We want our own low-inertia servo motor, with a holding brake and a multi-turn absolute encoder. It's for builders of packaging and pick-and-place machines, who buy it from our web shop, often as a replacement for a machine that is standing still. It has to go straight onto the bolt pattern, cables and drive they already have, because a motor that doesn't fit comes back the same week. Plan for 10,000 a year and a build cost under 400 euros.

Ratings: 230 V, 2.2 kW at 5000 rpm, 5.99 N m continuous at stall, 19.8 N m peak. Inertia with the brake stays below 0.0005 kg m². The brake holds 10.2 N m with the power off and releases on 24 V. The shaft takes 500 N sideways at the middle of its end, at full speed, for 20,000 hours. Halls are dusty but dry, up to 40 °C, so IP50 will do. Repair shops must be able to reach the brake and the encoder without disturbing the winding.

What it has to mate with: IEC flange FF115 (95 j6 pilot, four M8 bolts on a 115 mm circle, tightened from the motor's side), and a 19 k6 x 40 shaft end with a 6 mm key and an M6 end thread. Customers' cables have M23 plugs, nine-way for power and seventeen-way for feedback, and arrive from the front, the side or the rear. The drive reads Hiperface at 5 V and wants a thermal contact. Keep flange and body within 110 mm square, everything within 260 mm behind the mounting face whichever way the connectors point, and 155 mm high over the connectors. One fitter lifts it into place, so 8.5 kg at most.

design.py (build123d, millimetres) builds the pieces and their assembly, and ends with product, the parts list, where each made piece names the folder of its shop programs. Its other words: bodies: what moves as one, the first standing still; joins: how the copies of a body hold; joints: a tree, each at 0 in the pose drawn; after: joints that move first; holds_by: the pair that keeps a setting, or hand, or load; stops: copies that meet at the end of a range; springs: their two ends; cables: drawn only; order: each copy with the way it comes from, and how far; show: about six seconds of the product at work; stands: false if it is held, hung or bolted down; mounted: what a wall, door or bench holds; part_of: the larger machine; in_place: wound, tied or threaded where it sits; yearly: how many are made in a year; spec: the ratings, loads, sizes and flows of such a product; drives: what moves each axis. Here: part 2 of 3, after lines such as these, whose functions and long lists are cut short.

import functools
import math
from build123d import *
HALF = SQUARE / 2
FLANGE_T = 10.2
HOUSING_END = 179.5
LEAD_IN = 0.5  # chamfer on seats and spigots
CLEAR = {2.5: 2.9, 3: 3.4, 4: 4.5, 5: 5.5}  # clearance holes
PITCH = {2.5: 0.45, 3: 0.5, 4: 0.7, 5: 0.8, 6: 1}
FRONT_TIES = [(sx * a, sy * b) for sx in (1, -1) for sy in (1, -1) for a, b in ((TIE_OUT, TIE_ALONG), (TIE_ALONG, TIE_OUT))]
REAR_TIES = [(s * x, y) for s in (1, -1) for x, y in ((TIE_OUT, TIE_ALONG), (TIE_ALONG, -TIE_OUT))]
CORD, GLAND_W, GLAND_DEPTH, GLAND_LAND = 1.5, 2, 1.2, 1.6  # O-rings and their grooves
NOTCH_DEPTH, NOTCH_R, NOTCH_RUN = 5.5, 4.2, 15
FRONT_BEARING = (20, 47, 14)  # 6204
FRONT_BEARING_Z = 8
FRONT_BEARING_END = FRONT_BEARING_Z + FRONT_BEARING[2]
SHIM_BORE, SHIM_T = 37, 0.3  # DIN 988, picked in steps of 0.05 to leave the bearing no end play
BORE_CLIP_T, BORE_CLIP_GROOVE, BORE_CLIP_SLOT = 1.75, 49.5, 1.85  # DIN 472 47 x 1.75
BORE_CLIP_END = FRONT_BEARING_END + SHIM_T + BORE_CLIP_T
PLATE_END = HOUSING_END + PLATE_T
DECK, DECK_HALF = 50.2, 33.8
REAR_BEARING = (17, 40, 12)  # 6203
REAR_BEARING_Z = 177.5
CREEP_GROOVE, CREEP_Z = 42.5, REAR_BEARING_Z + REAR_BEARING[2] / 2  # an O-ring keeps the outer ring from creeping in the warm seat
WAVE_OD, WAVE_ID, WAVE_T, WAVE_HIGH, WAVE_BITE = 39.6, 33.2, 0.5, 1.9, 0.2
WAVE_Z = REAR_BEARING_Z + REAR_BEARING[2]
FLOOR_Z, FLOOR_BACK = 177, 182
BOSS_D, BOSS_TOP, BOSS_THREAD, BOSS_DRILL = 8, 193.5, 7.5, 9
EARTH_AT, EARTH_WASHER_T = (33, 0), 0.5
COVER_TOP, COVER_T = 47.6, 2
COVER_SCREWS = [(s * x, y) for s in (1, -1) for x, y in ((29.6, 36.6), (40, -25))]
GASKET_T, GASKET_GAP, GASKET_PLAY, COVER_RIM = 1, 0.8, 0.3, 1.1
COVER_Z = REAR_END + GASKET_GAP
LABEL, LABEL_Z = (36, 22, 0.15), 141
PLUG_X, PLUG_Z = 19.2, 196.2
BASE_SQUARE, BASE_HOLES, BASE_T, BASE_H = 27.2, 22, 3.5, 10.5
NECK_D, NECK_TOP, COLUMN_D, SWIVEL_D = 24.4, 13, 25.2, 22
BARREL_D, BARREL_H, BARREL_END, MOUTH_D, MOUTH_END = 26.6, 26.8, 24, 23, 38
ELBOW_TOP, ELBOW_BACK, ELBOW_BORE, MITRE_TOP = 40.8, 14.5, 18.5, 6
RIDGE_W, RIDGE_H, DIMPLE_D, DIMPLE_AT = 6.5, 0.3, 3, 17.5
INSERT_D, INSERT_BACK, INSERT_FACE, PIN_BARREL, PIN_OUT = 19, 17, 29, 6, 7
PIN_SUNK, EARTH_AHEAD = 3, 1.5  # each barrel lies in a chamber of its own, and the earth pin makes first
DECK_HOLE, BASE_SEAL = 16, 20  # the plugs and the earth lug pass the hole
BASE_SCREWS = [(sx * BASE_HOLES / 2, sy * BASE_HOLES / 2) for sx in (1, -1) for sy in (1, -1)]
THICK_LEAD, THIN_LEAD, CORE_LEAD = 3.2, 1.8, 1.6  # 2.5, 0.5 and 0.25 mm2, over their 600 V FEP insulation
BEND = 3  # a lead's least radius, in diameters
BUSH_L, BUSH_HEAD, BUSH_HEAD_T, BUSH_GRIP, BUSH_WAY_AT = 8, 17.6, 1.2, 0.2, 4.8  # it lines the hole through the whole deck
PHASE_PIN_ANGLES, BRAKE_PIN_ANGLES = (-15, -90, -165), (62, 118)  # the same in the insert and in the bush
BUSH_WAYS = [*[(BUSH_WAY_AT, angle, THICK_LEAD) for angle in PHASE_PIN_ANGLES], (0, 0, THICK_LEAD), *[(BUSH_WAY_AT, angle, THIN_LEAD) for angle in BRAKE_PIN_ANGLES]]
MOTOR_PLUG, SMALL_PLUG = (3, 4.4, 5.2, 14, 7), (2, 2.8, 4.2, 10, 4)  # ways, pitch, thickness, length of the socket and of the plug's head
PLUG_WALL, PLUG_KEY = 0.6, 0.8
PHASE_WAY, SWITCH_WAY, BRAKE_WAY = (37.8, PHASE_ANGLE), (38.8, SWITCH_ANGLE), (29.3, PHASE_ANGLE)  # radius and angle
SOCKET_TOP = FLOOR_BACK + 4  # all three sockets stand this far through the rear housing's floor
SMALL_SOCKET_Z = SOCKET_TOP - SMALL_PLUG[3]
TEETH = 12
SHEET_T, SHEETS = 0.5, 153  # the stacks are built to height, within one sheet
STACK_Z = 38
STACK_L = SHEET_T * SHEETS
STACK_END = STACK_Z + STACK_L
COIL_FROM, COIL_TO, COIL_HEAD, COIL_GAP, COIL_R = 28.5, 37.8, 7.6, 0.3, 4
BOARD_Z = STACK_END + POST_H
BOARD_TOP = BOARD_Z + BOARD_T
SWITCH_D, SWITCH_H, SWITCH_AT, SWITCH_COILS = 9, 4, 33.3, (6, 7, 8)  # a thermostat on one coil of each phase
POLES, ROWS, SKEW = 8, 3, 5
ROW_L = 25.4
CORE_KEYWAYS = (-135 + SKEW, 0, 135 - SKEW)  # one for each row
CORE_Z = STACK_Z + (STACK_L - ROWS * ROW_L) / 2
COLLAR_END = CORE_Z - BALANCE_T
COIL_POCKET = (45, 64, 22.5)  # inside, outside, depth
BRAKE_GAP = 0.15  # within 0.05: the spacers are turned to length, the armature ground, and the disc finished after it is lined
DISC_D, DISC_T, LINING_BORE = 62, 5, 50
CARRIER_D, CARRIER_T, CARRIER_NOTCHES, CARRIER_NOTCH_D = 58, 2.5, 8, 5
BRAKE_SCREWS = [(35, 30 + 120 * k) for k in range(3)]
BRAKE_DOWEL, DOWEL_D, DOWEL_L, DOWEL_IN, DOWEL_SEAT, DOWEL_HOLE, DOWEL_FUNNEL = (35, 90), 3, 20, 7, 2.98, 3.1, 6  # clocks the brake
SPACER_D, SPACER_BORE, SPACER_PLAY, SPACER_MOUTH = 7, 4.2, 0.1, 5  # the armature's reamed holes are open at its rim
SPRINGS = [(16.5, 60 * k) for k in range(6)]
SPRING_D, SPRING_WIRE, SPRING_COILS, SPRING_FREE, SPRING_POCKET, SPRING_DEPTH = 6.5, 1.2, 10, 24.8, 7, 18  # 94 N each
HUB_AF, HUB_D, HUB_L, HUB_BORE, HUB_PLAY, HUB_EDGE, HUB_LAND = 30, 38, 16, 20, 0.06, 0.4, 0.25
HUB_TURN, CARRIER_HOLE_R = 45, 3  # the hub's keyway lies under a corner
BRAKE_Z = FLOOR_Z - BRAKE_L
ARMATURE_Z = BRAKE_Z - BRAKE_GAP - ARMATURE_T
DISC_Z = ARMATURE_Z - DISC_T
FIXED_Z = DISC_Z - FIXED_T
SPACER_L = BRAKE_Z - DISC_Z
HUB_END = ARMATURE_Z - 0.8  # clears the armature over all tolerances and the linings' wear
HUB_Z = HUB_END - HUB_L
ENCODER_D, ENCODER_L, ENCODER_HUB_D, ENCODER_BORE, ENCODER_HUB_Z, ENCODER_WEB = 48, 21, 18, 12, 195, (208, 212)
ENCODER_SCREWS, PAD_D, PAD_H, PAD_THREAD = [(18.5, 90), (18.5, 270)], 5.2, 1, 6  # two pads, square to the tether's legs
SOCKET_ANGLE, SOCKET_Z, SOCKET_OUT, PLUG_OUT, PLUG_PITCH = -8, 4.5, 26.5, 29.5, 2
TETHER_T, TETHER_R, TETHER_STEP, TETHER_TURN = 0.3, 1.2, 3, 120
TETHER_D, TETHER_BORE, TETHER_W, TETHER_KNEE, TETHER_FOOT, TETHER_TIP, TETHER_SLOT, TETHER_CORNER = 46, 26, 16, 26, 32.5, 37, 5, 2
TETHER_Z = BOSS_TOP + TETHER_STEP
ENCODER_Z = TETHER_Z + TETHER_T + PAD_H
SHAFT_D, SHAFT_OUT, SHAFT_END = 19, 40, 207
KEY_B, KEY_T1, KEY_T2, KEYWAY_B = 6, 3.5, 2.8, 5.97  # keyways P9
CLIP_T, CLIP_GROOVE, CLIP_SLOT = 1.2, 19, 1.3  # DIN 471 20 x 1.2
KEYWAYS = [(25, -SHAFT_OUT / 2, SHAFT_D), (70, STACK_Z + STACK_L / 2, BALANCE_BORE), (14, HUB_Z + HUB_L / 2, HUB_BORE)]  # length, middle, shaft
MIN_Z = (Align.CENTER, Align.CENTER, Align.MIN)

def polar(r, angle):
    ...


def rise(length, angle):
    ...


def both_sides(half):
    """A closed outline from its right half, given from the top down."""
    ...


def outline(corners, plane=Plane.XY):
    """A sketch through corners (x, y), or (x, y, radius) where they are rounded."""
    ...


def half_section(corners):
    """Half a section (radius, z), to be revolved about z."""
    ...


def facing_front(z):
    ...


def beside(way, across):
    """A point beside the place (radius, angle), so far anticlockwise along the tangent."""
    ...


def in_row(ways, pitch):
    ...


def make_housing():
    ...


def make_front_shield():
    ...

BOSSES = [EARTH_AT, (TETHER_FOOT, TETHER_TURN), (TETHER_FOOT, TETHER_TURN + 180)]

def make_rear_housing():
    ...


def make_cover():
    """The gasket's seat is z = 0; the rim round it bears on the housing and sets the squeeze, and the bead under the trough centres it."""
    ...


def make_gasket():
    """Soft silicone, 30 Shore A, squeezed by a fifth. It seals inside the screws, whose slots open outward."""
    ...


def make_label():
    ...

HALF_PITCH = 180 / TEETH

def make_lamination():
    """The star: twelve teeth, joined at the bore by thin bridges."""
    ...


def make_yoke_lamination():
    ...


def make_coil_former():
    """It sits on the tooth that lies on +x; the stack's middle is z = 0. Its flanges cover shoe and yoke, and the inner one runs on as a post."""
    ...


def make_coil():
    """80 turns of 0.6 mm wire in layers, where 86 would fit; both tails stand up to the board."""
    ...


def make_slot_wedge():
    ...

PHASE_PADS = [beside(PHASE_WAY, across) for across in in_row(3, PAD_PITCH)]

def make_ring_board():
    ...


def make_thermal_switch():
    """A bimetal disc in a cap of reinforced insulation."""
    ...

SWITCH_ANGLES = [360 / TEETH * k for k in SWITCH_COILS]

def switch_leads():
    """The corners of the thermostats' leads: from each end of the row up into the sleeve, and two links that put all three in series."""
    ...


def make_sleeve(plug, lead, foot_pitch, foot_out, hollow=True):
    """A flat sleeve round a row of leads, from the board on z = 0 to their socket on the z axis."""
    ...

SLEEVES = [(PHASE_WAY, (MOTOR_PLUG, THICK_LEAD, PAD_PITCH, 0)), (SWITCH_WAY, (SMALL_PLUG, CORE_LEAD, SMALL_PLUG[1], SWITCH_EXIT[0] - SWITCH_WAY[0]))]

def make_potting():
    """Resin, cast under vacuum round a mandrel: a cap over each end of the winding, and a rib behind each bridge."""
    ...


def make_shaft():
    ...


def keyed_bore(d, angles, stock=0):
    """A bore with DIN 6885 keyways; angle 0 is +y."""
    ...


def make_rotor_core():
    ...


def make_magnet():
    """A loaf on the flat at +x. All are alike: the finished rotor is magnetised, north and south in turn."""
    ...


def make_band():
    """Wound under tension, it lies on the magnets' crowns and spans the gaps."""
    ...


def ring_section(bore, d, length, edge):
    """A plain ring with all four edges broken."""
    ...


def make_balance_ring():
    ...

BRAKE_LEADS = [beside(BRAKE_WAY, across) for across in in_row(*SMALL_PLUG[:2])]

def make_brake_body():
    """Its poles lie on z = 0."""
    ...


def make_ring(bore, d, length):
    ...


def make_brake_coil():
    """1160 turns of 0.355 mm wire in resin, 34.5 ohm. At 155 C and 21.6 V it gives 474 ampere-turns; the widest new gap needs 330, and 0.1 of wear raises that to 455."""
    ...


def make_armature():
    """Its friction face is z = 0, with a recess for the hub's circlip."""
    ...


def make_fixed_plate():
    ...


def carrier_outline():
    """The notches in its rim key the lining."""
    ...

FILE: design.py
def make_disc_carrier():
    """The disc's middle is z = 0."""
    with BuildPart() as carrier:
        extrude(carrier_outline(), CARRIER_T / 2, both=True)
        with BuildSketch():
            RectangleRounded(HUB_AF + HUB_PLAY, HUB_AF + HUB_PLAY, CARRIER_HOLE_R)
        extrude(amount=CARRIER_T, both=True, mode=Mode.SUBTRACT)
    return carrier.part


def make_lining(stock=0):
    with BuildPart() as lining:
        Cylinder(DISC_D / 2, DISC_T + 2 * stock)
        Hole(LINING_BORE / 2)
        extrude(carrier_outline(), CARRIER_T / 2, both=True, mode=Mode.SUBTRACT)
    return lining.part


def hub_outline(flats=0, corners=0):
    """A square with its corners turned off; flats and corners are moved out by so much."""
    with BuildSketch() as sketch:
        Rectangle(HUB_AF + 2 * flats, HUB_AF + 2 * flats)
        Circle(HUB_D / 2 + corners, mode=Mode.INTERSECT)
    return sketch.sketch


def hub_blank(stock=0):
    with BuildPart() as hub:
        extrude(hub_outline(stock), HUB_L - LEAD_IN)
        # the lead-in ends in a land, so that the punch has no feather edge
        extrude(hub_outline(-HUB_LAND, -HUB_LAND).moved(Pos(0, 0, HUB_L - LEAD_IN)), LEAD_IN, taper=45)
    return hub.part


def make_brake_hub():
    with BuildPart() as hub:
        add(hub_blank())
        extrude(keyed_bore(HUB_BORE, [-HUB_TURN]), HUB_L, mode=Mode.SUBTRACT)
        with Locations(facing_front(0)):
            CounterSinkHole(HUB_BORE / 2, HUB_BORE / 2 + HUB_EDGE, 1, 90)
    return hub.part


SPACER_EDGE = 0.3


def make_spacer():
    with BuildPart() as spacer:
        add(make_ring(SPACER_BORE, SPACER_D, SPACER_L))
        chamfer(spacer.edges().filter_by(GeomType.CIRCLE).group_by(SortBy.RADIUS)[-1], SPACER_EDGE)
    return spacer.part


def make_brake_spring():
    return make_ring(SPRING_D - 2 * SPRING_WIRE, SPRING_D, SPRING_DEPTH + BRAKE_GAP)


# ------------------------------------------------------------------ Encoder

def make_tether():
    """A gimbal leaf: the encoder stands on two pads, and the ring bends freely between them and the legs. The ring lies on z = 0, the slotted feet a step lower.

    It gives 10 N a mm along the shaft, so 0.15 of heat growth and 0.3 of tolerance load the encoder with 5 N; in turning it rings near 1 kHz.
    """
    t, r, knee, foot = TETHER_T, TETHER_R, TETHER_KNEE, -TETHER_STEP
    leg = [(TETHER_BORE / 2 + 1, 0), (knee, 0, r), (knee, foot, r + t), (TETHER_TIP, foot), (TETHER_TIP, foot + t), (knee + t, foot + t, r), (knee + t, t, r + t), (TETHER_BORE / 2 + 1, t)]
    with BuildPart() as tether:
        arm = extrude(outline(leg, Plane.XZ), TETHER_W / 2, both=True, mode=Mode.PRIVATE)
        add(make_ring(TETHER_BORE, TETHER_D, t))
        with PolarLocations(0, 2):
            add(arm)
        fillet(tether.edges().filter_by(Axis.Z).filter_by(lambda edge: abs(edge.center().X) > TETHER_FOOT), TETHER_CORNER)
        with BuildSketch(Plane.XY.offset(t)):
            with PolarLocations(TETHER_FOOT, 2):
                SlotCenterToCenter(TETHER_SLOT, CLEAR[3], rotation=90)
            with Locations(*[polar(*screw) for screw in ENCODER_SCREWS]):
                Circle(CLEAR[2.5] / 2)
        extrude(amount=foot - t, mode=Mode.SUBTRACT)
    return tether.part


def make_encoder_body():
    with BuildPart() as body:
        r, bore = ENCODER_D / 2, ENCODER_HUB_D / 2 + 0.05
        revolve(half_section([(bore, 0), (r - 0.5, 0), (r, 0.5), (r, 9), (r - 0.6, 9), (r - 0.6, 10), (r, 10), (r, ENCODER_L, 2), (bore + 3, ENCODER_L), (bore + 3, ENCODER_L - 1), (bore, ENCODER_L - 1)]), Axis.Z)
        with Locations(Rot(0, 0, SOCKET_ANGLE)):
            with Locations((SOCKET_OUT - 3, 0, SOCKET_Z)):
                Box(6, 12, 6)
            with Locations((SOCKET_OUT - 2, 0, SOCKET_Z)):
                Box(4, 10, 4, mode=Mode.SUBTRACT)
            with Locations((SOCKET_OUT - 2, 0, SOCKET_Z + 2)):
                Box(4, 2, 1, mode=Mode.SUBTRACT)  # key
        with Locations(*[(*polar(*screw), -PAD_H) for screw in ENCODER_SCREWS]):
            Cylinder(PAD_D / 2, PAD_H, align=MIN_Z)
            Hole(2.5 / 2, PAD_THREAD)
    return body.part


def make_encoder_hub():
    """Blind hollow shaft, drawn onto the motor's shaft by one screw."""
    r, bore, end = ENCODER_HUB_D / 2, ENCODER_BORE / 2, ENCODER_Z + ENCODER_L
    with BuildPart() as hub:
        revolve(half_section([(bore + 0.3, ENCODER_HUB_Z), (r + 1.5, ENCODER_HUB_Z), (r + 1.5, ENCODER_Z - 0.05), (r, ENCODER_Z - 0.05), (r, end - 0.95), (r + 1.5, end - 0.95), (r + 1.5, end),
                         (4.75, end), (4.75, ENCODER_WEB[1]), (CLEAR[5] / 2, ENCODER_WEB[1]), (CLEAR[5] / 2, ENCODER_WEB[0]), (bore, ENCODER_WEB[0]), (bore, ENCODER_HUB_Z + 0.3)]), Axis.Z)
    return hub.part


def make_encoder_plug():
    """It goes in along -x; its tip is x = 0."""
    with BuildPart() as plug:
        Box(PLUG_OUT - SOCKET_OUT + 4, 10.06, 4, align=(Align.MIN, Align.CENTER, Align.CENTER))
        with Locations((2, 0, 2)):
            Box(4, 1.9, 0.9)
    return plug.part


# ------------------------------------------------------------------ Plugs of the stator and the brake: the ways lie in a row along y, and z = 0 is the socket's mouth

def plug_nose(ways, pitch, thick, play):
    """The outline on which plug and socket fit; a rib on one side keys them."""
    with BuildSketch() as sketch:
        SlotCenterToCenter((ways - 1) * pitch, thick - 2 * PLUG_WALL - play, rotation=90)
        with Locations((thick / 2 - PLUG_WALL, in_row(ways, pitch)[0] + pitch / 2)):
            Rectangle(2 * PLUG_KEY, PLUG_KEY, mode=Mode.SUBTRACT)
    return sketch.sketch


def make_socket(ways, pitch, thick, length, head):
    with BuildPart() as socket:
        with BuildSketch():
            SlotCenterToCenter((ways - 1) * pitch, thick, rotation=90)
        extrude(amount=-length)
        extrude(plug_nose(ways, pitch, thick, 0), -length / 2, mode=Mode.SUBTRACT)
    return socket.part


def make_plug(ways, pitch, thick, length, head):
    with BuildPart() as plug:
        with BuildSketch():
            SlotCenterToCenter((ways - 1) * pitch, thick, rotation=90)
        extrude(amount=head)
        chamfer(plug.edges().group_by(Axis.Z)[-1], 0.4)
        extrude(plug_nose(ways, pitch, thick, -0.04), 0.2 - length / 2)
    return plug.part


# ------------------------------------------------------------------ Connectors: z up from the deck, the mouth toward +y

ALONG_BARREL = Plane((0, 0, BARREL_H), x_dir=(1, 0, 0), z_dir=(0, 1, 0))


def make_connector_base():
    swivel, eaves, half, top = SWIVEL_D / 2, BASE_T + 1, BASE_SQUARE / 2, COLUMN_D / 2 + 0.2
    with BuildPart() as base:
        with BuildSketch():
            RectangleRounded(BASE_SQUARE, BASE_SQUARE, (BASE_SQUARE - BASE_HOLES) / 2)
        extrude(amount=eaves)
        loft([outline(both_sides([(flat, out), (out, flat), (out, -flat), (flat, -out)]), Plane.XY.offset(z))
              for out, flat, z in ((half, BASE_HOLES / 2, eaves), (top, rise(top, 22.5), BASE_H))], ruled=True)
        revolve(half_section([(0, 0), (BUSH_HEAD / 2 + 0.2, 0), (BUSH_HEAD / 2 + 0.2, 2.9), (swivel, 2.9), (swivel, 5.9), (swivel + 0.7, 5.9), (swivel + 0.7, 7.6), (swivel, 7.6), (swivel, BASE_H), (0, BASE_H)]), Axis.Z, mode=Mode.SUBTRACT)
        add(make_ring(BASE_SEAL, BASE_SEAL + 2 * GLAND_W, GLAND_DEPTH), mode=Mode.SUBTRACT)
        with BuildSketch(Plane.XY.offset(BASE_T)):
            with PolarLocations(BASE_HOLES / math.sqrt(2) + 3, 4, 45):
                SlotCenterToCenter(6, 5.9)
        extrude(amount=BASE_H, taper=-3, mode=Mode.SUBTRACT)
        with Locations(*BASE_SCREWS):
            Hole(3.2 / 2)
    return base.part


def make_connector_elbow():
    column, barrel, swivel, eaves = COLUMN_D / 2, BARREL_D / 2, SWIVEL_D / 2 - 0.03, BARREL_H + MITRE_TOP
    plan = [(column + 0.2, 5), (column + 0.2, -6, 0.8), (8.4, -11.4, 0.8), (4.4, -ELBOW_BACK, 12)]
    sweep = [(-ELBOW_BACK - 1, NECK_TOP + 0.3), (-7, NECK_TOP + 3, 14), (5, BARREL_H + 1), (5, ELBOW_TOP + 1), (-ELBOW_BACK - 1, ELBOW_TOP + 1)]
    gable = [(6, ELBOW_TOP, 3), (barrel, eaves - 1, 2), (barrel, 0)]
    vault = [(4.5, BARREL_H + barrel - 0.1, 3), (barrel - 1.5, eaves - 1, 2), (barrel - 1.5, 0)]
    seam = [(-8, NECK_TOP), (-8, ELBOW_TOP - 5.5, 1), (0, ELBOW_TOP - 2.5, 14), (8, ELBOW_TOP - 5.5, 1), (8, NECK_TOP)]
    mitre = [(-ELBOW_BACK, eaves), (-MITRE_TOP, eaves), (BARREL_END, BARREL_H - BARREL_END)]
    stem = [(0, 3), (swivel, 3), (swivel, 6), (swivel + 0.6, 6), (swivel + 0.6, 7.5), (swivel, 7.5), (swivel, BASE_H), (NECK_D / 2, BASE_H), (NECK_D / 2, NECK_TOP),
            (column, NECK_TOP), (column, eaves), (0, eaves)]
    with BuildPart() as upright:
        revolve(half_section(stem), Axis.Z)
        extrude(outline([*mitre, (-ELBOW_BACK, 0)], Plane.YZ), BARREL_D, both=True, mode=Mode.INTERSECT)
    with BuildPart() as tube:
        revolve(half_section([(0, -7.5), (column - 0.3, -7.5), (barrel, 3, 60), (barrel, BARREL_END - 3), (barrel - 1, BARREL_END), (0, BARREL_END)]).moved(ALONG_BARREL.location),
                Axis(ALONG_BARREL.origin, ALONG_BARREL.z_dir))
        extrude(outline([*mitre, (-ELBOW_BACK, 0)], Plane.YZ), BARREL_D, both=True, mode=Mode.SUBTRACT)
    with BuildPart() as elbow:
        # the back, swept up from the neck to the barrel, with the seam of its cap
        extrude(outline(both_sides(plan), Plane.XY.offset(NECK_TOP)), ELBOW_TOP - NECK_TOP, dir=(0, 0, 1))
        extrude(outline(sweep, Plane.YZ), BARREL_D, both=True, mode=Mode.INTERSECT)
        extrude(outline(seam + [(x * 0.97, z - 0.25 * (z > NECK_TOP), *r) for x, z, *r in reversed(seam)], Plane.XZ.offset(11)), 5, dir=(0, -1, 0), mode=Mode.SUBTRACT)
        loft([outline(both_sides(roof), Plane.XZ.offset(back)) for roof, back in ((vault, -6), (gable, 8), (gable, ELBOW_BACK + 1))], ruled=True, mode=Mode.INTERSECT)
        add([upright.part, tube.part])
        # a flat ridge with a dimple along the barrel's top
        with BuildSketch(Plane.XY.offset(BARREL_H + barrel + RIDGE_H)), Locations((0, BARREL_END - 3)):
            RectangleRounded(RIDGE_W, BARREL_END, 1, align=(Align.CENTER, Align.MAX))
        extrude(amount=-2)
        with Locations((0, DIMPLE_AT, BARREL_H + barrel + RIDGE_H)):
            Hole(DIMPLE_D / 2, 2 * RIDGE_H)
        # grip grooves and spanner flats on the barrel, and the cap's screw
        grooves = [Plane.XY.rotated((0, angle, 0)).offset(barrel).location for angle in (-60, -42, -24, 24, 42, 60)]
        with BuildSketch(*[Pos(0, 8.5, BARREL_H) * groove for groove in grooves]):
            SlotOverall(23, 1.6, rotation=90)
        extrude(amount=0.7, both=True, mode=Mode.SUBTRACT)
        with Locations((barrel + 0.3, 10.5, BARREL_H), (-barrel - 0.3, 10.5, BARREL_H)):
            Box(2, 6.5, 12, mode=Mode.SUBTRACT)
        with Locations((0, -10, ELBOW_TOP)):
            CounterBoreHole(1, 2.6, 0.3, 1.5)
        Cylinder(ELBOW_BORE / 2 - 0.75, BARREL_H, align=MIN_Z, mode=Mode.SUBTRACT)
        room = revolve(half_section([(0, -ELBOW_BORE / 2), (ELBOW_BORE / 2, -ELBOW_BORE / 2, 8), (ELBOW_BORE / 2, INSERT_BACK), (INSERT_D / 2, INSERT_BACK), (INSERT_D / 2, BARREL_END), (0, BARREL_END)]),
                       Axis.Z, mode=Mode.PRIVATE)
        with Locations(ALONG_BARREL):
            add(room, mode=Mode.SUBTRACT)
    return elbow.part


def make_connector_mouth():
    """M23 x 1 with the three flats of the quick lock, and the groove of its O-ring; built along z from the swivel's axis."""
    r, bore = MOUTH_D / 2, INSERT_D / 2
    with BuildPart() as mouth:
        revolve(half_section([(bore, BARREL_END), (r, BARREL_END), (r, BARREL_END + 0.6), (r - 1, BARREL_END + 0.6), (r - 1, BARREL_END + 0.6 + CORD), (r, BARREL_END + 0.6 + CORD),
                         (r, MOUTH_END - 0.6), (r - 0.5, MOUTH_END), (bore + 0.7, MOUTH_END), (bore + 0.5, INSERT_FACE), (bore, INSERT_FACE)]), Axis.Z)
        with Locations((0, 0, BARREL_END + 6)), PolarLocations(r + 0.55, 3, 30):
            Box(2, 10, MOUTH_END, align=MIN_Z, mode=Mode.SUBTRACT)
    return mouth.part


# Power contacts A, B, C, D, E, F, G, H, L, and feedback contacts 1 to 17: x, y (which points down), diameter, and how far it stands ahead.
# The phases have 5 mm of creepage to the shell at the back, and 3.8 to the earth pin in the middle at the front.
POWER_PINS = [*[(*polar(5.8, angle), 2, 0) for angle in PHASE_PIN_ANGLES], (0, 0, 2, EARTH_AHEAD), *[(*polar(6.3, angle), 1, 0) for angle in (34, *BRAKE_PIN_ANGLES, 146, 90)]]
FEEDBACK_PINS = [*[(*polar(7, 360 / 11 * k - 90), 1, 0) for k in range(11)], *[(*polar(3.6, 72 * k - 90), 1, 0) for k in range(5)], (0, 0, 1, 0)]
PIN_BACK = INSERT_BACK + PIN_SUNK


def make_pin(d):
    """A contact: crimp barrel, shoulder and round-nosed pin."""
    barrel, shoulder, tip = 0.85 * d, PIN_BACK + PIN_BARREL, INSERT_FACE + PIN_OUT
    with BuildPart() as pin:
        revolve(half_section([(0, PIN_BACK), (barrel, PIN_BACK), (barrel, shoulder), (d / 2, shoulder), (d / 2, tip, 0.4 * d), (0, tip)]), Axis.Z)
    return pin.part


def make_insert(pins, shroud):
    with BuildPart() as insert:
        with Locations((0, 0, INSERT_BACK)):
            Cylinder(INSERT_D / 2 + 0.02, INSERT_FACE - INSERT_BACK, align=MIN_Z)
        if shroud:
            with Locations((0, 0, INSERT_FACE)):
                add(make_ring(INSERT_D - 2.4, INSERT_D, shroud))
        for x, y, d, ahead in pins:
            with Locations(facing_front(INSERT_BACK).location * Pos(x, -y)):
                CounterBoreHole(d / 2, 0.85 * d - 0.03, PIN_SUNK + ahead + PIN_BARREL)
                Hole(0.85 * d + 0.1, PIN_SUNK + ahead)
    return insert.part


def make_power_insert():
    return make_insert(POWER_PINS, MOUTH_END - INSERT_FACE - 0.5)


def make_feedback_insert():
    return make_insert(FEEDBACK_PINS, 0)


# ------------------------------------------------------------------ Standard parts

def make_screw(standard, d, length):
    head, high, drive = {("ISO4762", 4): (7, 4, 3), ("ISO4762", 5): (8.5, 5, 4), ("ISO7380", 4): (7.6, 2.2, 2.5),
                         ("ISO7045", 2.5): (5, 2.1, 2.6), ("ISO7045", 3): (5.6, 2.4, 3), ("ISO7045", 4): (8, 3.1, 4.2)}[standard, d]
    crown = {"ISO4762": [(head / 2, high, d / 10)], "ISO7380": [(head / 2, high * 0.35, high * 0.2), (head * 0.28, high, high)], "ISO7045": [(head / 2, high * 0.65, high * 0.35), (head * 0.28, high, high * 0.8)]}[standard]
    with BuildPart() as screw:
        revolve(half_section([(0, -length), (d * 0.38, -length), (d / 2, d * 0.12 - length), (d / 2, 0), (head / 2, 0), *crown, (0, high)]), Axis.Z)
        with BuildSketch(Plane.XY.offset(high)):
            if standard == "ISO7045":
                Rectangle(drive, d / 4)
                Rectangle(d / 4, drive)
            else:
                RegularPolygon(drive / 2, 6, major_radius=False)
        extrude(amount=-0.55 * high, mode=Mode.SUBTRACT)
    return screw.part


def ball_row(bore, d, width, play=0):
    with BuildPart() as row:
        with Locations((0, 0, width / 2)):
            Torus((bore + d) / 4, 0.15 * (d - bore) + play)
    return row.part


def make_inner_ring(bore, d, width):
    with BuildPart() as ring:
        revolve(half_section(ring_section(bore, bore + 0.32 * (d - bore), width, 0.3)), Axis.Z)
        add(ball_row(bore, d, width, 0.01), mode=Mode.SUBTRACT)
    return ring.part


def make_outer_ring(bore, d, width):
    """With its balls, which run in the inner ring's groove, and both seals."""
    inside, lip, r = (bore + 0.32 * (d - bore)) / 2 + 0.05, (d - 0.25 * (d - bore)) / 2, d / 2
    with BuildPart() as ring:
        revolve(half_section([(inside, 0.4), (lip, 0.4), (lip, 0), (r - 0.3, 0), (r, 0.3), (r, width - 0.3), (r - 0.3, width), (lip, width), (lip, width - 0.4), (inside, width - 0.4)]), Axis.Z)
        add(ball_row(bore, d, width))
    return ring.part


def make_o_ring(bore):
    with BuildPart() as ring:
        Torus((bore + CORD) / 2, CORD / 2)
    return ring.part


def make_key(length):
    with BuildPart() as key:
        with BuildSketch():
            SlotOverall(length, KEY_B)
        extrude(amount=KEY_B)
        chamfer(key.faces().sort_by(Axis.Z)[0].edges() + key.faces().sort_by(Axis.Z)[-1].edges(), 0.3)
    return key.part


def make_bore_circlip():
    lug, width, hole, gap, outer = 6.4, 4.4, 2.5, 7.3, BORE_CLIP_GROOVE / 2
    reach, across = outer - lug + hole, gap / 2 + hole
    turn = math.asin(across / reach)
    with BuildPart() as ring:
        with BuildSketch() as flat:
            Circle(outer + width)
            with Locations((0, -0.2 * width)):
                Circle(outer - 0.8 * width, mode=Mode.SUBTRACT)
            with Locations(Rot(0, 0, math.degrees(turn))), Locations((-gap / 4, -outer)):
                Rectangle(2 * hole + gap / 2, 2 * lug)
            mirror(about=Plane.YZ)
            Circle(outer, mode=Mode.INTERSECT)
            Rectangle(gap, 2 * outer, align=(Align.CENTER, Align.MAX), mode=Mode.SUBTRACT)
            fillet(flat.vertices(), 0.2 * width)
            with Locations(*[(side * across, -reach * math.cos(turn)) for side in (-1, 1)]):
                Circle(hole / 2, mode=Mode.SUBTRACT)
        extrude(amount=BORE_CLIP_T)
    return ring.part


def make_shaft_circlip():
    lug, width, hole, gap, inner = 4, 2.6, 2, 3.6, CLIP_GROOVE / 2
    across = (gap + lug) / 2
    down = math.sqrt((inner + lug - hole) ** 2 - across**2)
    with BuildPart() as ring:
        with BuildSketch() as flat:
            with Locations((0, 0.2 * width)):
                Circle(inner + 0.8 * width)
            with Locations((-across, -0.6 * inner), (across, -0.6 * inner)):
                Rectangle(lug, inner + lug, align=(Align.CENTER, Align.MAX))
            Circle(inner + lug, mode=Mode.INTERSECT)
            Circle(inner, mode=Mode.SUBTRACT)
            Rectangle(gap, inner + 2 * lug, align=(Align.CENTER, Align.MAX), mode=Mode.SUBTRACT)
            fillet(flat.vertices(), 0.15 * width)
            with Locations((-across, -down), (across, -down)):
                Circle(hole / 2, mode=Mode.SUBTRACT)
        extrude(amount=CLIP_T)
    return ring.part


def make_wave_washer():
    wave = (WAVE_HIGH + WAVE_BITE - WAVE_T) / 2
    rims = [Edge.make_spline([(*polar(d / 2, a), wave + wave * math.cos(math.radians(3 * a))) for a in range(0, 360, 10)], periodic=True) for d in (WAVE_ID, WAVE_OD)]
    with BuildPart() as washer:
        extrude(Face.make_surface_from_curves(*rims), amount=WAVE_T, dir=(0, 0, 1))
    return washer.part


def make_lead_bush():
    """Its head lies on z = 0. Each hole grips a lead, or a twisted pair, so that the swivel's twist and pull end here."""
    r = DECK_HOLE / 2 + BUSH_GRIP
    with BuildPart() as bush:
        revolve(half_section([(0, BUSH_HEAD_T), (BUSH_HEAD / 2, BUSH_HEAD_T, 0.5), (BUSH_HEAD / 2, 0), (r, 0), (r, 1 - BUSH_L), (r - 0.5, -BUSH_L), (0, -BUSH_L)]), Axis.Z)
        for *way, d in BUSH_WAYS:
            with Locations(polar(*way)):
                Hole((d - BUSH_GRIP) / 2)
    return bush.part


def make_dowel():
    with BuildPart() as dowel:
        Cylinder(DOWEL_D / 2, DOWEL_L, align=MIN_Z)
        chamfer(dowel.edges().filter_by(GeomType.CIRCLE), DOWEL_D / 10)
    return dowel.part


LUG_W, LUG_T, LUG_END, LUG_TUBE, LUG_BARREL, LUG_TURN = 8, 1.6, 14, 4.2, 7, 100


def make_earth_lug():
    with BuildPart() as lug:
        with BuildSketch():
            Circle(LUG_W / 2)
            with Locations((LUG_W / 4, 0)):
                Rectangle(LUG_W / 2 + 0.2, LUG_W)
            Circle(4.3 / 2, mode=Mode.SUBTRACT)
        extrude(amount=LUG_T)
        with BuildSketch(Plane.YZ.offset(LUG_W / 2)), Locations((0, LUG_T / 2)):
            RectangleRounded(LUG_W, LUG_T, 0.2 * LUG_T)
        with BuildSketch(Plane.YZ.offset(LUG_END - LUG_BARREL)), Locations((0, LUG_TUBE / 2)):
            RectangleRounded(LUG_TUBE, LUG_TUBE, LUG_TUBE / 2 - 0.02)
        loft()
        with BuildSketch(Plane.YZ.offset(LUG_END - LUG_BARREL)), Locations((0, LUG_TUBE / 2)):
            Circle(LUG_TUBE / 2)
            Circle(2.6 / 2, mode=Mode.SUBTRACT)
        extrude(amount=LUG_BARREL)
    return lug.part


# ------------------------------------------------------------------ Places

MOTOR = Pos(0, 0, HALF) * Rot(90, 0, 0)
FLIP = Rot(180, 0, 0)
POWER, FEEDBACK = (Pos(side * PLUG_X, -PLUG_Z, HALF + DECK) for side in (1, -1))


def at(z, x=0, y=0, turn=0):
    return MOTOR * Pos(x, y, z) * Rot(0, 0, turn)


def on_way(way, z):
    return at(z, *polar(*way), turn=way[1])


def key_place(keyway):
    _, middle, d = keyway
    return MOTOR * Plane((0, d / 2 - KEY_T1, middle), x_dir=(0, 0, 1), z_dir=(0, 1, 0)).location


ENCODER = at(ENCODER_Z, turn=TETHER_TURN)
SOCKET = ENCODER * Rot(0, 0, SOCKET_ANGLE) * Pos(SOCKET_OUT - 4, 0, SOCKET_Z)
EARTH = at(BOSS_TOP, *polar(*EARTH_AT), turn=LUG_TURN)
ROW_PLACES = [at(CORE_Z + (row + 0.5) * ROW_L, turn=-keyway) for row, keyway in enumerate(CORE_KEYWAYS)]
MAGNET_PLACES = [row * Rot(0, 0, 360 / POLES * k) for row in ROW_PLACES for k in range(POLES)]
TOOTH_PLACES = [at(STACK_Z + STACK_L / 2, turn=360 / TEETH * k) for k in range(TEETH)]
DISC = at(DISC_Z + DISC_T / 2, turn=HUB_TURN)
CONNECTORS = (POWER, FEEDBACK)

if __name__ == "__main__":
    lamination, yoke, former, coil, wedge = make_lamination(), make_yoke_lamination(), make_coil_former(), make_coil(), make_slot_wedge()
    switch, small_socket, small_plug, label = make_thermal_switch(), make_socket(*SMALL_PLUG), make_plug(*SMALL_PLUG), make_label()
    core, magnet, band, balance_ring = make_rotor_core(), make_magnet(), make_band(), make_balance_ring()
    spacer, spring, circlip = make_spacer(), make_brake_spring(), make_shaft_circlip()
    base, elbow, mouth, connector_ring, mouth_ring = make_connector_base(), make_connector_elbow(), make_connector_mouth(), make_o_ring(BASE_SEAL), make_o_ring(MOUTH_D - 2)
    bush, power_pin, signal_pin = make_lead_bush(), make_pin(2), make_pin(1)
    cap_screw, plate_screw = make_screw("ISO4762", 4, 12), make_screw("ISO7380", 4, 20)
    pan_screw, foot_screw, tether_screw = make_screw("ISO7045", 3, 8), make_screw("ISO7045", 3, 6), make_screw("ISO7045", 2.5, 5)
    assembly = Compound(children=[
        MOTOR * make_housing(),  # Housing-1
        MOTOR * make_front_shield(),  # Front shield-1
        MOTOR * make_rear_housing(),  # Rear housing-1
        at(COVER_Z) * make_cover(),  # Cover-1

        at(COVER_Z - GASKET_T) * make_gasket(),  # Cover gasket-1
        *[at(LABEL_Z, side * HALF) * Rot(0, side * 90, 0) * label for side in (1, -1)],  # Label
        at(FLANGE_T + GLAND_LAND + GLAND_W / 2) * make_o_ring(86.5),  # Front O-ring-1
        at(HOUSING_END - GLAND_LAND - GLAND_W / 2) * make_o_ring(88),  # Rear O-ring-1
        *[at(NOTCH_DEPTH, *tie) * FLIP * cap_screw for tie in FRONT_TIES],  # Housing screw
        *[at(PLATE_END, *tie) * cap_screw for tie in REAR_TIES],  # Housing screw
        *[at(COVER_Z + COVER_T, *hole) * pan_screw for hole in COVER_SCREWS],  # Cover screw
        *[at(STACK_Z + k * SHEET_T) * lamination for k in range(SHEETS)],  # Stator lamination
        *[at(STACK_Z + k * SHEET_T) * yoke for k in range(SHEETS)],  # Yoke lamination
        *[place * former for place in TOOTH_PLACES],  # Coil former
        *[place * coil for place in TOOTH_PLACES],  # Stator coil
        *[at(STACK_Z - COIL_HEAD, turn=(2 * k + 1) * HALF_PITCH) * wedge for k in range(TEETH)],  # Slot wedge
        *[on_way((SWITCH_AT, angle), STACK_END + COIL_HEAD) * switch for angle in SWITCH_ANGLES],  # Thermal switch
        at(BOARD_Z) * make_ring_board(),  # Ring board-1
        MOTOR * make_potting(),  # Stator potting-1
        on_way(PHASE_WAY, BOARD_TOP) * make_sleeve(*SLEEVES[0][1]),  # Phase sleeve-1
        on_way(SWITCH_WAY, BOARD_TOP) * make_sleeve(*SLEEVES[1][1]),  # Signal sleeve-1
        on_way(PHASE_WAY, SOCKET_TOP) * make_socket(*MOTOR_PLUG),  # Phase socket-1
        on_way(PHASE_WAY, SOCKET_TOP) * make_plug(*MOTOR_PLUG),  # Phase plug-1
        *[on_way(way, SOCKET_TOP) * small_socket for way in (SWITCH_WAY, BRAKE_WAY)],  # Two-way socket
        *[on_way(way, SOCKET_TOP) * small_plug for way in (SWITCH_WAY, BRAKE_WAY)],  # Two-way plug
        MOTOR * make_shaft(),  # Shaft-1
        key_place(KEYWAYS[0]) * make_key(KEYWAYS[0][0]),  # Output key-1
        key_place(KEYWAYS[1]) * make_key(KEYWAYS[1][0]),  # Rotor key-1
        key_place(KEYWAYS[2]) * make_key(KEYWAYS[2][0]),  # Hub key-1
        *[row * Pos(0, 0, -ROW_L / 2) * core for row in ROW_PLACES],  # Rotor core
        *[place * magnet for place in MAGNET_PLACES],  # Rotor magnet
        *[row * band for row in ROW_PLACES],  # Rotor band
        *[at(z) * balance_ring for z in (COLLAR_END, CORE_Z + ROWS * ROW_L)],  # Balance ring
        at(FRONT_BEARING_Z) * make_inner_ring(*FRONT_BEARING),  # Front bearing inner ring-1
        at(FRONT_BEARING_Z) * make_outer_ring(*FRONT_BEARING),  # Front bearing outer ring-1
        at(REAR_BEARING_Z) * make_inner_ring(*REAR_BEARING),  # Rear bearing inner ring-1
        at(REAR_BEARING_Z) * make_outer_ring(*REAR_BEARING),  # Rear bearing outer ring-1
        at(FRONT_BEARING_END) * make_ring(SHIM_BORE, FRONT_BEARING[1], SHIM_T),  # Bearing shim-1
        at(BORE_CLIP_END - BORE_CLIP_T) * make_bore_circlip(),  # Bore circlip-1
        at(CREEP_Z) * make_o_ring(39.5),  # Bearing O-ring-1
        *[at(z) * circlip for z in (FRONT_BEARING_Z - CLIP_T, HUB_END)],  # Shaft circlip
        at(WAVE_Z) * make_wave_washer(),  # Wave spring washer-1
        at(BRAKE_Z) * make_brake_body(),  # Brake body-1
        at(BRAKE_Z + 1) * make_brake_coil(),  # Brake coil-1
        on_way(BRAKE_DOWEL, FLOOR_Z - DOWEL_IN) * make_dowel(),  # Brake dowel-1
        *[at(BRAKE_Z - BRAKE_GAP, *polar(*place)) * spring for place in SPRINGS],  # Brake spring
        at(ARMATURE_Z) * make_armature(),  # Brake armature-1
        DISC * make_disc_carrier(),  # Brake disc-1
        DISC * make_lining(),  # Brake lining-1
        at(FIXED_Z) * make_fixed_plate(),  # Brake plate-1
        at(HUB_Z, turn=HUB_TURN) * make_brake_hub(),  # Brake hub-1
        *[at(DISC_Z, *polar(*screw)) * spacer for screw in BRAKE_SCREWS],  # Brake spacer
        *[at(FIXED_Z, *polar(*screw)) * FLIP * plate_screw for screw in BRAKE_SCREWS],  # Brake plate screw
        *[at(FLOOR_BACK, *polar(*screw)) * cap_screw for screw in BRAKE_SCREWS],  # Brake screw
        ENCODER * make_encoder_body(),  # Encoder body-1
        MOTOR * make_encoder_hub(),  # Encoder hub-1
        at(ENCODER_WEB[1]) * make_screw("ISO4762", 5, 16),  # Encoder screw-1
        SOCKET * make_encoder_plug(),  # Encoder plug-1
        at(TETHER_Z, turn=TETHER_TURN) * make_tether(),  # Encoder tether-1
        *[ENCODER * Pos(*polar(*screw), -PAD_H - TETHER_T) * FLIP * tether_screw for screw in ENCODER_SCREWS],  # Tether screw
        *[at(BOSS_TOP + TETHER_T, *polar(*boss)) * foot_screw for boss in BOSSES[1:]],  # Tether foot screw
        EARTH * make_ring(4.3, 8, EARTH_WASHER_T),  # Earth washer-1
        EARTH * Pos(0, 0, EARTH_WASHER_T) * make_earth_lug(),  # Earth lug-1
        EARTH * Pos(0, 0, EARTH_WASHER_T + LUG_T) * make_screw("ISO7045", 4, 8),  # Earth screw-1
        *[place * base for place in CONNECTORS],  # Connector base
        *[place * elbow for place in CONNECTORS],  # Connector elbow
        *[place * ALONG_BARREL.location * mouth for place in CONNECTORS],  # Connector mouth
        *[place * ALONG_BARREL.location * Pos(0, 0, BARREL_END + 0.6 + CORD / 2) * mouth_ring for place in CONNECTORS],  # Mouth O-ring
        POWER * ALONG_BARREL.location * make_power_insert(),  # Power insert-1
        FEEDBACK * ALONG_BARREL.location * make_feedback_insert(),  # Feedback insert-1
        *[POWER * ALONG_BARREL.location * Pos(x, y, ahead) * power_pin for x, y, d, ahead in POWER_PINS[:4]],  # Power contact
        *[place * ALONG_BARREL.location * Pos(x, y) * signal_pin for place, pins in zip(CONNECTORS, (POWER_PINS[4:], FEEDBACK_PINS)) for x, y, *_ in pins],  # Signal contact
        *[place * bush for place in CONNECTORS],  # Lead bush
        *[place * Pos(0, 0, GLAND_DEPTH / 2) * connector_ring for place in CONNECTORS],  # Connector O-ring
        *[place * Pos(x, y, BASE_T) * pan_screw for place in CONNECTORS for x, y in BASE_SCREWS],  # Connector screw
    ])


def world(x, y, z):
    return [x, -z, HALF + y]


def copies(name, count, first=1):
    return [f"{name}-{k}" for k in range(first, first + count)]


def made(folder, material, finish, **more):
    return {"folder": folder, "material": material, "finish": finish, **more}


def bought(name, material, finish, grams, **more):
    return {"bought": name, "material": material, "finish": finish, "grams": grams, **more}


def put(names, way, travel):
    return {"put": [names] if isinstance(names, str) else names, "from": list(way), "travel": travel}


def radial(angle):
    x, y = polar(1, angle)
    return [x, 0, y]


def bends(corners, radius):
    """A lead's ends, and where it enters and leaves each bend between its straight runs, as (point, heading)."""
    points = [Vector(corner) for corner in corners]
    runs = [(b - a).normalized() for a, b in zip(points, points[1:])]
    way = [(points[0], runs[0])]
    for corner, into, out in zip(points[1:], runs, runs[1:]):
        reach = rise(radius, into.get_angle(out) / 2)
        way += [(corner - into * reach, into), (corner + out * reach, out)]
    return [*way, (points[-1], runs[-1])]


def stations(body, d, corners):
    return [[body, world(*point), [heading.X, -heading.Z, heading.Y]] for point, heading in bends(corners, BEND * d)]


def lead(d, colour, corners):
    return {"d": d, "finish": colour, "through": stations("frame", d, corners)}


def pigtail(d, colour, connector, hole, pin, corners, aside=0):
    """A lead from its plug or lug through its corners, then up through its hole in the bush and round the elbow to its contact."""
    (centre, body), (across, forward) = connector, polar(*BUSH_WAYS[hole][:2])
    x, z, (pin_x, pin_y, _, ahead) = centre + across, PLUG_Z - forward + aside, pin
    head, level = (x, DECK + BUSH_HEAD_T, z), (centre + pin_x, DECK + BARREL_H - pin_y)
    return {"d": d, "finish": colour, "through": [
        *stations("frame", d, [*corners, (x, DECK - BUSH_L - BEND * d * 0.6, z), (x, DECK - BUSH_L, z)]), ["frame", world(*head), UP],
        *stations(body, d, [head, (*level, (z + PLUG_Z) / 2), (*level, PLUG_Z - PIN_BACK - ahead)])[1:]]}


def from_plug(way, plug, k, turns_at, *corners):
    """The corners of the lead that leaves way k of a plug rearward."""
    place = beside(way, in_row(*plug[:2])[k])
    return [(*place, SOCKET_TOP + plug[4]), (*place, turns_at), *corners]


def from_encoder(pair, side):
    """The corners of one core that leaves the encoder's plug."""
    return [(*beside((PLUG_OUT + out, SOCKET_HEADING), in_row(4, PLUG_PITCH)[pair]), ENCODER_Z + SOCKET_Z + side * PLUG_PITCH / 2) for out in (0, 3)]


FRONT, REAR, UP, DOWN = [0, 1, 0], [0, -1, 0], [0, 0, 1], [0, 0, -1]
TO_POWER, TO_FEEDBACK = (PLUG_X, "power elbow"), (-PLUG_X, "feedback elbow")
PHASE_COLOURS, BRAKE_COLOURS = ("brown plastic", "black plastic", "blue plastic"), ("red plastic", "white plastic")
# The pigtails' runs round the encoder: the level at which each turns, and its corners
PHASE_RUNS = [(203, (38, 5, 203), (21, 29, 201)), (205, (34, 4, 205), (19, 27, 205)), (207, (31, 2, 207), (15, 25, 206))]
BRAKE_RUNS = [(196, (27, -3, 196), (24, 14, 193)), (198, (26, -3, 198), (21, 17, 194))]
SWITCH_RUNS = [(196, (-39, 2, 196), (-24, 28, 197)), (198, (-36, 2, 198), (-21, 26, 198))]
BLACK = "#1c1d1c paint"
RECEPTACLE = "M23 angled swivel receptacle housing with friction detent, quick lock, square flange"
ENCODER_UNIT = "multi-turn absolute encoder, Hiperface, 1024 sine periods, 4096 turns, 5 V, blind hollow shaft 12"
LAMINATIONS, YOKES, MAGNETS = copies("Stator lamination", SHEETS), copies("Yoke lamination", SHEETS), copies("Rotor magnet", POLES * ROWS)
FORMERS, COILS, WEDGES, SWITCHES = copies("Coil former", TEETH), copies("Stator coil", TEETH), copies("Slot wedge", TEETH), copies("Thermal switch", len(SWITCH_COILS))
CORES, BANDS = copies("Rotor core", ROWS), copies("Rotor band", ROWS)
CONTACTS = {"Power insert-1": copies("Power contact", 4) + copies("Signal contact", 5), "Feedback insert-1": copies("Signal contact", len(FEEDBACK_PINS), 6)}
EARTH_RUN = [(*[a + b for a, b in zip(polar(*EARTH_AT), polar(LUG_END + out, LUG_TURN))], BOSS_TOP + EARTH_WASHER_T + LUG_TUBE / 2) for out in (0, 4)]
SOCKET_HEADING = TETHER_TURN + SOCKET_ANGLE
SHAFT_LOAD_AT = world(0, 0, -SHAFT_OUT / 2)

product = {
    "name": "Low-inertia brushless servo motor with brake, 2.2 kW, 115 mm bolt circle",
    "yearly": 10000,
    "pieces": {
        "Housing": made("housing", "aluminium 6063-T6", BLACK),
        "Front shield": made("front_shield", "aluminium A380", BLACK),
        "Rear housing": made("rear_housing", "aluminium A380", BLACK),
        "Cover": made("cover", "aluminium A380", BLACK),
        "Cover gasket": made("cover_gasket", "silicone", "black rubber"),
        "Label": made("label", "PET", "white plastic"),
        "Stator lamination": made("stator_lamination", "electrical steel M400-50A", "grey steel"),
        "Yoke lamination": made("yoke_lamination", "electrical steel M400-50A", "grey steel"),
        "Coil former": made("coil_former", "PPS-GF40", "#c9b98f plastic"),
        "Slot wedge": made("slot_wedge", "PPSU", "#e8dcb5 plastic"),
        "Ring board": made("ring_board", "FR4", "green"),
        "Shaft": made("shaft", "alloy steel 42CrMo4", "bright steel"),
        "Rotor core": made("rotor_core", "sintered steel", "grey steel"),
        "Balance ring": made("balance_ring", "brass C360", "brass"),
        "Brake body": made("brake_body", "sintered steel", "grey steel"),
        "Brake armature": made("brake_armature", "mild steel S235", "grey steel"),
        "Brake plate": made("brake_plate", "mild steel S235", "grey steel"),
        "Brake disc": made("brake_disc", "mild steel S235", "grey steel"),
        "Brake lining": made("brake_lining", "bakelite", "#4a3b2c plastic"),
        "Brake hub": made("brake_hub", "sintered steel", "grey steel"),
        "Brake spacer": made("brake_spacer", "free-cutting steel 11SMnPb30", "bright steel"),
        "Brake spring": made("brake_spring", "spring steel", "spring steel"),
        "Encoder tether": made("encoder_tether", "stainless spring steel 301", "stainless steel"),
        "Lead bush": made("lead_bush", "silicone", "black rubber"),
        "Stator coil": bought("enamelled copper wire 0.6 mm, class H, wound as a coil of 80 turns, 0.95 ohm", "copper", "copper", 40),
        "Stator potting": bought("potting resin, epoxy filled with alumina, class H, 1.2 W/m K", "epoxy resin", "#3a3f44 plastic", 125),
        "Thermal switch": bought("bimetal winding thermostat, opens at 150 C, 250 V 2.5 A, with cap and leads of reinforced insulation, 4 kV", "steel in polyimide", "white plastic", 1.5),
        "Phase sleeve": bought("glass-fibre insulating sleeve, silicone coated, 4 kV, class H, bore 10, laid flat", "glass fibre", "#e8dcb5 plastic", 1.3),
        "Signal sleeve": bought("glass-fibre insulating sleeve, silicone coated, 4 kV, class H, bore 3.5, laid flat", "glass fibre", "#e8dcb5 plastic", 0.5),
        "Phase socket": bought("keyed crimp socket, 3 ways, 600 V 20 A, 60 A for 5 s, 150 C", "PPS", "white plastic", 2),
        "Phase plug": bought("keyed crimp plug, 3 ways, 600 V 20 A, 60 A for 5 s, 150 C", "PPS", "white plastic", 2),
        "Two-way socket": bought("keyed crimp socket, 2 ways, 250 V 3 A, 150 C", "PPS", "white plastic", 0.5),
        "Two-way plug": bought("keyed crimp plug, 2 ways, 250 V 3 A, 150 C", "PPS", "white plastic", 0.4),
        "Rotor magnet": bought("loaf magnet NdFeB N42UH 16 x 4 x 25.2, nickel plated", "NdFeB", "nickel", 9.7),
        "Rotor band": bought("aramid cord wetted with epoxy, wound 0.3 thick", "aramid and epoxy", "#c9a227 plastic", 1.6),
        "Brake coil": bought("enamelled copper wire 0.355 mm, class H, wound as a solenoid coil 24 V 0.7 A", "copper", "copper", 180),
        "Encoder body": bought(ENCODER_UNIT, "aluminium", "aluminium", 85,
                               threads=[{"male": False, "d": 2.5, "pitch": PITCH[2.5], "from": [*polar(*s), -PAD_H], "to": [*polar(*s), PAD_THREAD - PAD_H]} for s in ENCODER_SCREWS]),
        "Encoder hub": bought(ENCODER_UNIT, "stainless steel", "stainless steel", 32),
        "Encoder plug": bought("keyed crimp plug, 8 ways, 1 A, 150 C", "PPS", "white plastic", 0.5),
        "Connector base": bought(RECEPTACLE, "zinc", BLACK, 23),
        "Connector elbow": bought(RECEPTACLE, "zinc", BLACK, 85),
        "Connector mouth": bought(RECEPTACLE, "brass", "nickel", 11),
        "Power insert": bought("M23 power connector insert, 9 ways, 630 V 30 A, 130 C", "PBT-GF30 V0", "#a01822 plastic", 4.5),
        "Feedback insert": bought("M23 signal connector insert, 17 ways, 125 V 7 A, 130 C", "PBT-GF30 V0", "#d8d8d0 plastic", 3.8),
        "Power contact": bought("connector crimp pin 2 mm for 2.5 mm2, 30 A", "brass", "gold", 0.8),
        "Signal contact": bought("connector crimp pin 1 mm, 7 A", "brass", "gold", 0.2),
        "Earth washer": bought("serrated lock washer DIN 6798 A 4.3", "spring steel", "zinc steel", 0.2),
        "Brake dowel": {"bought": "ISO2338 3x20"},
        "Earth lug": bought("bare ring terminal 2.5 mm2, M4", "copper, tinned", "tin", 1.2),
        # Both bearings are 2RS with C3 clearance, seals of FKM and polyurea grease for 160 C.
        "Front bearing inner ring": {"bought": "BEARING 6204"},
        "Front bearing outer ring": {"bought": "BEARING 6204"},
        "Rear bearing inner ring": {"bought": "BEARING 6203"},
        "Rear bearing outer ring": {"bought": "BEARING 6203"},
        "Bearing shim": bought("shim ring 37 x 47 x 0.3, steel, DIN 988", "steel", "bright steel", 1.6),
        "Bore circlip": bought("bore circlip DIN 472 47 x 1.75, groove 49.5 x 1.85", "spring steel", "blackened spring steel", 6.5),
        "Shaft circlip": bought("shaft circlip DIN 471 20 x 1.2, groove 19 x 1.3", "spring steel", "blackened spring steel", 1.3),
        "Wave spring washer": bought("wave spring washer for bearing 6203, 39.6 x 33.2 x 0.5, free height 3, 70 N at 1.9", "spring steel", "bright steel", 1.4, flexible=True),
        "Output key": bought("parallel key DIN6885 A 6 x 6 x 25, steel C45", "steel C45", "bright steel", 6.7),
        "Rotor key": bought("parallel key DIN6885 A 6 x 6 x 70, steel C45", "steel C45", "bright steel", 19.3),
        "Hub key": bought("parallel key DIN6885 A 6 x 6 x 14, steel C45", "steel C45", "bright steel", 3.6),
        "Front O-ring": {"bought": "ORING 86.5x1.5", "material": "rubber FKM"},
        "Rear O-ring": {"bought": "ORING 88x1.5", "material": "rubber FKM"},
        "Bearing O-ring": {"bought": "ORING 39.5x1.5", "material": "rubber FKM"},
        "Connector O-ring": {"bought": "ORING 20x1.5", "material": "rubber FKM"},
        "Mouth O-ring": {"bought": "ORING 21x1.5", "material": "rubber FKM"},
        "Housing screw": {"bought": "ISO4762 M4x12", "finish": "blackened steel"},
        "Cover screw": {"bought": "ISO7045 M3x8", "finish": "blackened steel"},
        "Connector screw": {"bought": "ISO7045 M3x8", "finish": "blackened steel"},
        "Brake screw": {"bought": "ISO4762 M4x12"},
        "Brake plate screw": {"bought": "ISO7380 M4x20"},
        "Encoder screw": {"bought": "ISO4762 M5x16"},
        "Tether screw": {"bought": "ISO7045 M2.5x5"},
        "Tether foot screw": {"bought": "ISO7045 M3x6"},
        "Earth screw": {"bought": "ISO7045 M4x8"},
    },
    "bodies": {
        "frame": ["Housing-1"],
        "rotor": ["Shaft-1", "Output key-1", "Rotor key-1", "Hub key-1", *CORES, *MAGNETS, *BANDS, *copies("Balance ring", 2), *copies("Shaft circlip", 2),
                  "Front bearing inner ring-1", "Rear bearing inner ring-1", "Brake hub-1", "Brake disc-1", "Brake lining-1", "Encoder hub-1", "Encoder screw-1"],
        "armature": ["Brake armature-1"],
        "power elbow": ["Connector elbow-1", "Connector mouth-1", "Mouth O-ring-1", "Power insert-1", *CONTACTS["Power insert-1"]],
        "feedback elbow": ["Connector elbow-2", "Connector mouth-2", "Mouth O-ring-2", "Feedback insert-1", *CONTACTS["Feedback insert-1"]],
    },
    "joins": [
        *[[sheet, "Housing-1", "press"] for sheet in YOKES],
        *[[star, yoke, "press"] for star, yoke in zip(LAMINATIONS, YOKES)],
        *[[a, b, "glue"] for stack in (LAMINATIONS, YOKES) for a, b in zip(stack, stack[1:])],  # bonding varnish
        *[[coil, former, "tie"] for coil, former in zip(COILS, FORMERS)],
        *[[coil, "Ring board-1", "solder"] for coil in COILS],
        *[[switch, COILS[k], "glue"] for switch, k in zip(SWITCHES, SWITCH_COILS)],
        # the potting bonds the winding, the board and the sleeves to each other and to the housing
        *[[piece, "Stator potting-1", "glue"] for piece in ("Housing-1", *FORMERS, "Ring board-1", "Phase sleeve-1", "Signal sleeve-1")],
        *[[wedge, former, "glue"] for wedge, former in zip(WEDGES, FORMERS)],
        ["Phase socket-1", "Phase sleeve-1", "glue"], ["Two-way socket-1", "Signal sleeve-1", "glue"], ["Two-way socket-2", "Brake body-1", "glue"],
        *[[label, "Housing-1", "glue"] for label in copies("Label", 2)],
        ["Front bearing outer ring-1", "Front shield-1", "glue"],  # retaining compound
        ["Bore circlip-1", "Front shield-1", "snap"], *[[clip, "Shaft-1", "snap"] for clip in copies("Shaft circlip", 2)],
        *[[piece, "Shaft-1", "press"] for piece in (*copies("Balance ring", 2), "Front bearing inner ring-1", "Rear bearing inner ring-1", "Output key-1", "Rotor key-1", "Hub key-1")],
        *[[piece, "Shaft-1", "glue"] for piece in (*CORES, "Brake hub-1")],  # retaining compound, beside the keys
        # thread locker
        ["Encoder screw-1", "Shaft-1", "glue"], *[[screw, "Brake body-1", "glue"] for screw in copies("Brake screw", 3) + copies("Brake plate screw", 3)],
        *[[screw, "Encoder body-1", "glue"] for screw in copies("Tether screw", 2)], *[[screw, "Rear housing-1", "glue"] for screw in copies("Tether foot screw", 2)],
        *[[magnet, CORES[k // POLES], "glue"] for k, magnet in enumerate(MAGNETS)],
        *[[band, MAGNETS[k * POLES], "glue"] for k, band in enumerate(BANDS)],
        ["Brake coil-1", "Brake body-1", "glue"],
        ["Brake lining-1", "Brake disc-1", "overmould"], ["Brake dowel-1", "Brake body-1", "press"],
        *[[bush, "Rear housing-1", "press"] for bush in copies("Lead bush", 2)],
        ["Encoder plug-1", "Encoder body-1", "press"], ["Phase plug-1", "Phase socket-1", "press"],
        *[[plug, socket, "press"] for plug, socket in zip(copies("Two-way plug", 2), copies("Two-way socket", 2))],
        ["Power insert-1", "Connector elbow-1", "press"], ["Feedback insert-1", "Connector elbow-2", "press"],
        *[[pin, insert, "press"] for insert, pins in CONTACTS.items() for pin in pins],
    ],
    "joints": [
        {"name": "shaft", "type": "hinge", "on": "frame", "moves": "rotor", "at": world(0, 0, FRONT_BEARING_Z), "axis": FRONT, "after": {"brake": BRAKE_GAP}},
        {"name": "brake", "type": "slide", "on": "frame", "moves": "armature", "at": world(0, 0, ARMATURE_Z), "axis": REAR, "range": [0, BRAKE_GAP]},
        {"name": "power swivel", "type": "hinge", "on": "frame", "moves": "power elbow", "at": world(PLUG_X, DECK, PLUG_Z), "axis": UP, "range": [-180, 0],
         "holds_by": ["Connector base-1", "Connector elbow-1"]},
        {"name": "feedback swivel", "type": "hinge", "on": "frame", "moves": "feedback elbow", "at": world(-PLUG_X, DECK, PLUG_Z), "axis": UP, "range": [0, 180],
         "holds_by": ["Connector base-2", "Connector elbow-2"]},
    ],
    "stops": [{"joint": "brake", "at": 0, "between": ["Brake armature-1", "Brake lining-1"]}, {"joint": "brake", "at": BRAKE_GAP, "between": ["Brake armature-1", "Brake body-1"]}],
    "springs": [{"copy": name, "from": ["armature", world(*polar(*place), BRAKE_Z - BRAKE_GAP)], "to": ["frame", world(*polar(*place), BRAKE_Z + SPRING_DEPTH)]}
                for name, place in zip(copies("Brake spring", len(SPRINGS)), SPRINGS)],
    "drives": [{"joint": "shaft", "by": [COILS[0], MAGNETS[0]], "rated": 5.99, "peak": 19.8, "speed": 5000 * 6, "brake": True}],
    # Motor rail: the drive's 230 V output, 11.9 A rms at stall and 47 A rms peak, on power pins A, B, C; three 2.5 mm2 leads to the phase plug, and from its socket
    # in a sleeve to the ring board, which feeds the coils.
    # Earth: power pin D, one 2.5 mm2 lead to the lug on the rear housing; the screws and the bare joint faces bond the housing, the shield and the cover to it.
    # Brake rail: 24 V, 0.7 A from the drive's brake relay and varistor, on power pins F and G; two 0.5 mm2 leads to the plug on the brake's back, and on to its coil.
    # Encoder rail: 5 V, 0.13 A from the drive, on feedback pins 9 and 10, with sine, cosine and data on 1 to 6; four pairs of 0.25 mm2 to the encoder's plug.
    # Thermal switches: the drive's input on feedback pins 13 and 14; two 0.5 mm2 leads to their plug, and from its socket in a sleeve to the three thermostats in series.
    # Fuses and the stop circuit belong to the drive; without power the brake holds.
    "cables": [
        *[lead(THICK_LEAD, colour, [(*pad, BOARD_TOP), (*beside(PHASE_WAY, across), SOCKET_TOP - MOTOR_PLUG[3])])
          for colour, pad, across in zip(PHASE_COLOURS, PHASE_PADS[::-1], in_row(*MOTOR_PLUG[:2])[::-1])],
        *[lead(CORE_LEAD, "white plastic", corners) for corners in switch_leads()],
        *[lead(THIN_LEAD, colour, [(*hole, BRAKE_Z + COIL_POCKET[2]), (*hole, SMALL_SOCKET_Z)]) for colour, hole in zip(BRAKE_COLOURS, BRAKE_LEADS[::-1])],
        *[pigtail(THICK_LEAD, colour, TO_POWER, k, POWER_PINS[k], from_plug(PHASE_WAY, MOTOR_PLUG, 2 - k, *run)) for k, (colour, run) in enumerate(zip(PHASE_COLOURS, PHASE_RUNS))],
        pigtail(THICK_LEAD, "green plastic", TO_POWER, 3, POWER_PINS[3], EARTH_RUN),
        *[pigtail(THIN_LEAD, colour, TO_POWER, 4 + k, POWER_PINS[5 + k], from_plug(BRAKE_WAY, SMALL_PLUG, 1 - k, *run)) for k, (colour, run) in enumerate(zip(BRAKE_COLOURS, BRAKE_RUNS))],
        *[pigtail(THIN_LEAD, "white plastic", TO_FEEDBACK, 5 - k, FEEDBACK_PINS[13 - k], from_plug(SWITCH_WAY, SMALL_PLUG, k, *run)) for k, run in enumerate(SWITCH_RUNS)],
        *[pigtail(CORE_LEAD, colour, TO_FEEDBACK, hole, FEEDBACK_PINS[first + k], from_encoder(pair, side), side * CORE_LEAD / 2)
          for pair, (hole, first, colour) in enumerate(((0, 0, "black plastic"), (1, 2, "red plastic"), (3, 4, "green plastic"), (2, 8, "grey plastic"))) for k, side in enumerate((-1, 1))],
    ],
    "order": [
        *[{"group": f"wound {former}", "steps": [{"put": [former]}, {"put": [coil], "in_place": "wound"}]} for former, coil in zip(FORMERS, COILS)],
        {"group": "yoke", "steps": [{"put": [YOKES[0]]}, *[put(sheet, REAR, 1) for sheet in YOKES[1:]]]},
        {"group": "stator", "steps": [
            {"put": [LAMINATIONS[0]]}, *[put(sheet, REAR, 1) for sheet in LAMINATIONS[1:]],
            *[put(f"@wound {former}", radial(360 / TEETH * k), 14) for k, former in enumerate(FORMERS)], put("@yoke", FRONT, 90), put(WEDGES, REAR, 100),
            put(SWITCHES, REAR, 15), put("Ring board-1", REAR, 10), put(["Phase sleeve-1", "Signal sleeve-1"], REAR, 50), put(["Phase socket-1", "Two-way socket-1"], REAR, 10)]},
        {"group": "shield", "steps": [
            {"put": ["Front shield-1"]}, put("Front O-ring-1", REAR, 20), put(["Front bearing inner ring-1", "Front bearing outer ring-1"], REAR, 25),
            put("Bearing shim-1", REAR, 10), put("Bore circlip-1", REAR, 10)]},
        {"group": "rotor", "steps": [
            {"put": ["Shaft-1"]}, put("Balance ring-1", REAR, 180), put("Rotor key-1", UP, 10), *[put(core, REAR, 175) for core in CORES],
            *[put(MAGNETS[row * POLES + k], radial(360 / POLES * k - keyway), 10) for row, keyway in enumerate(CORE_KEYWAYS) for k in range(POLES)],
            *[{"put": [band], "in_place": "wound"} for band in BANDS], put("Balance ring-2", REAR, 100), put("Hub key-1", UP, 10), put("Brake hub-1", REAR, 80), put("Shaft circlip-2", REAR, 65),
            put("@shield", FRONT, 75), put("Shaft circlip-1", FRONT, 55)]},
        {"group": "disc", "steps": [{"put": ["Brake disc-1"]}, put("Brake lining-1", REAR, 5)]},  # moulded over it
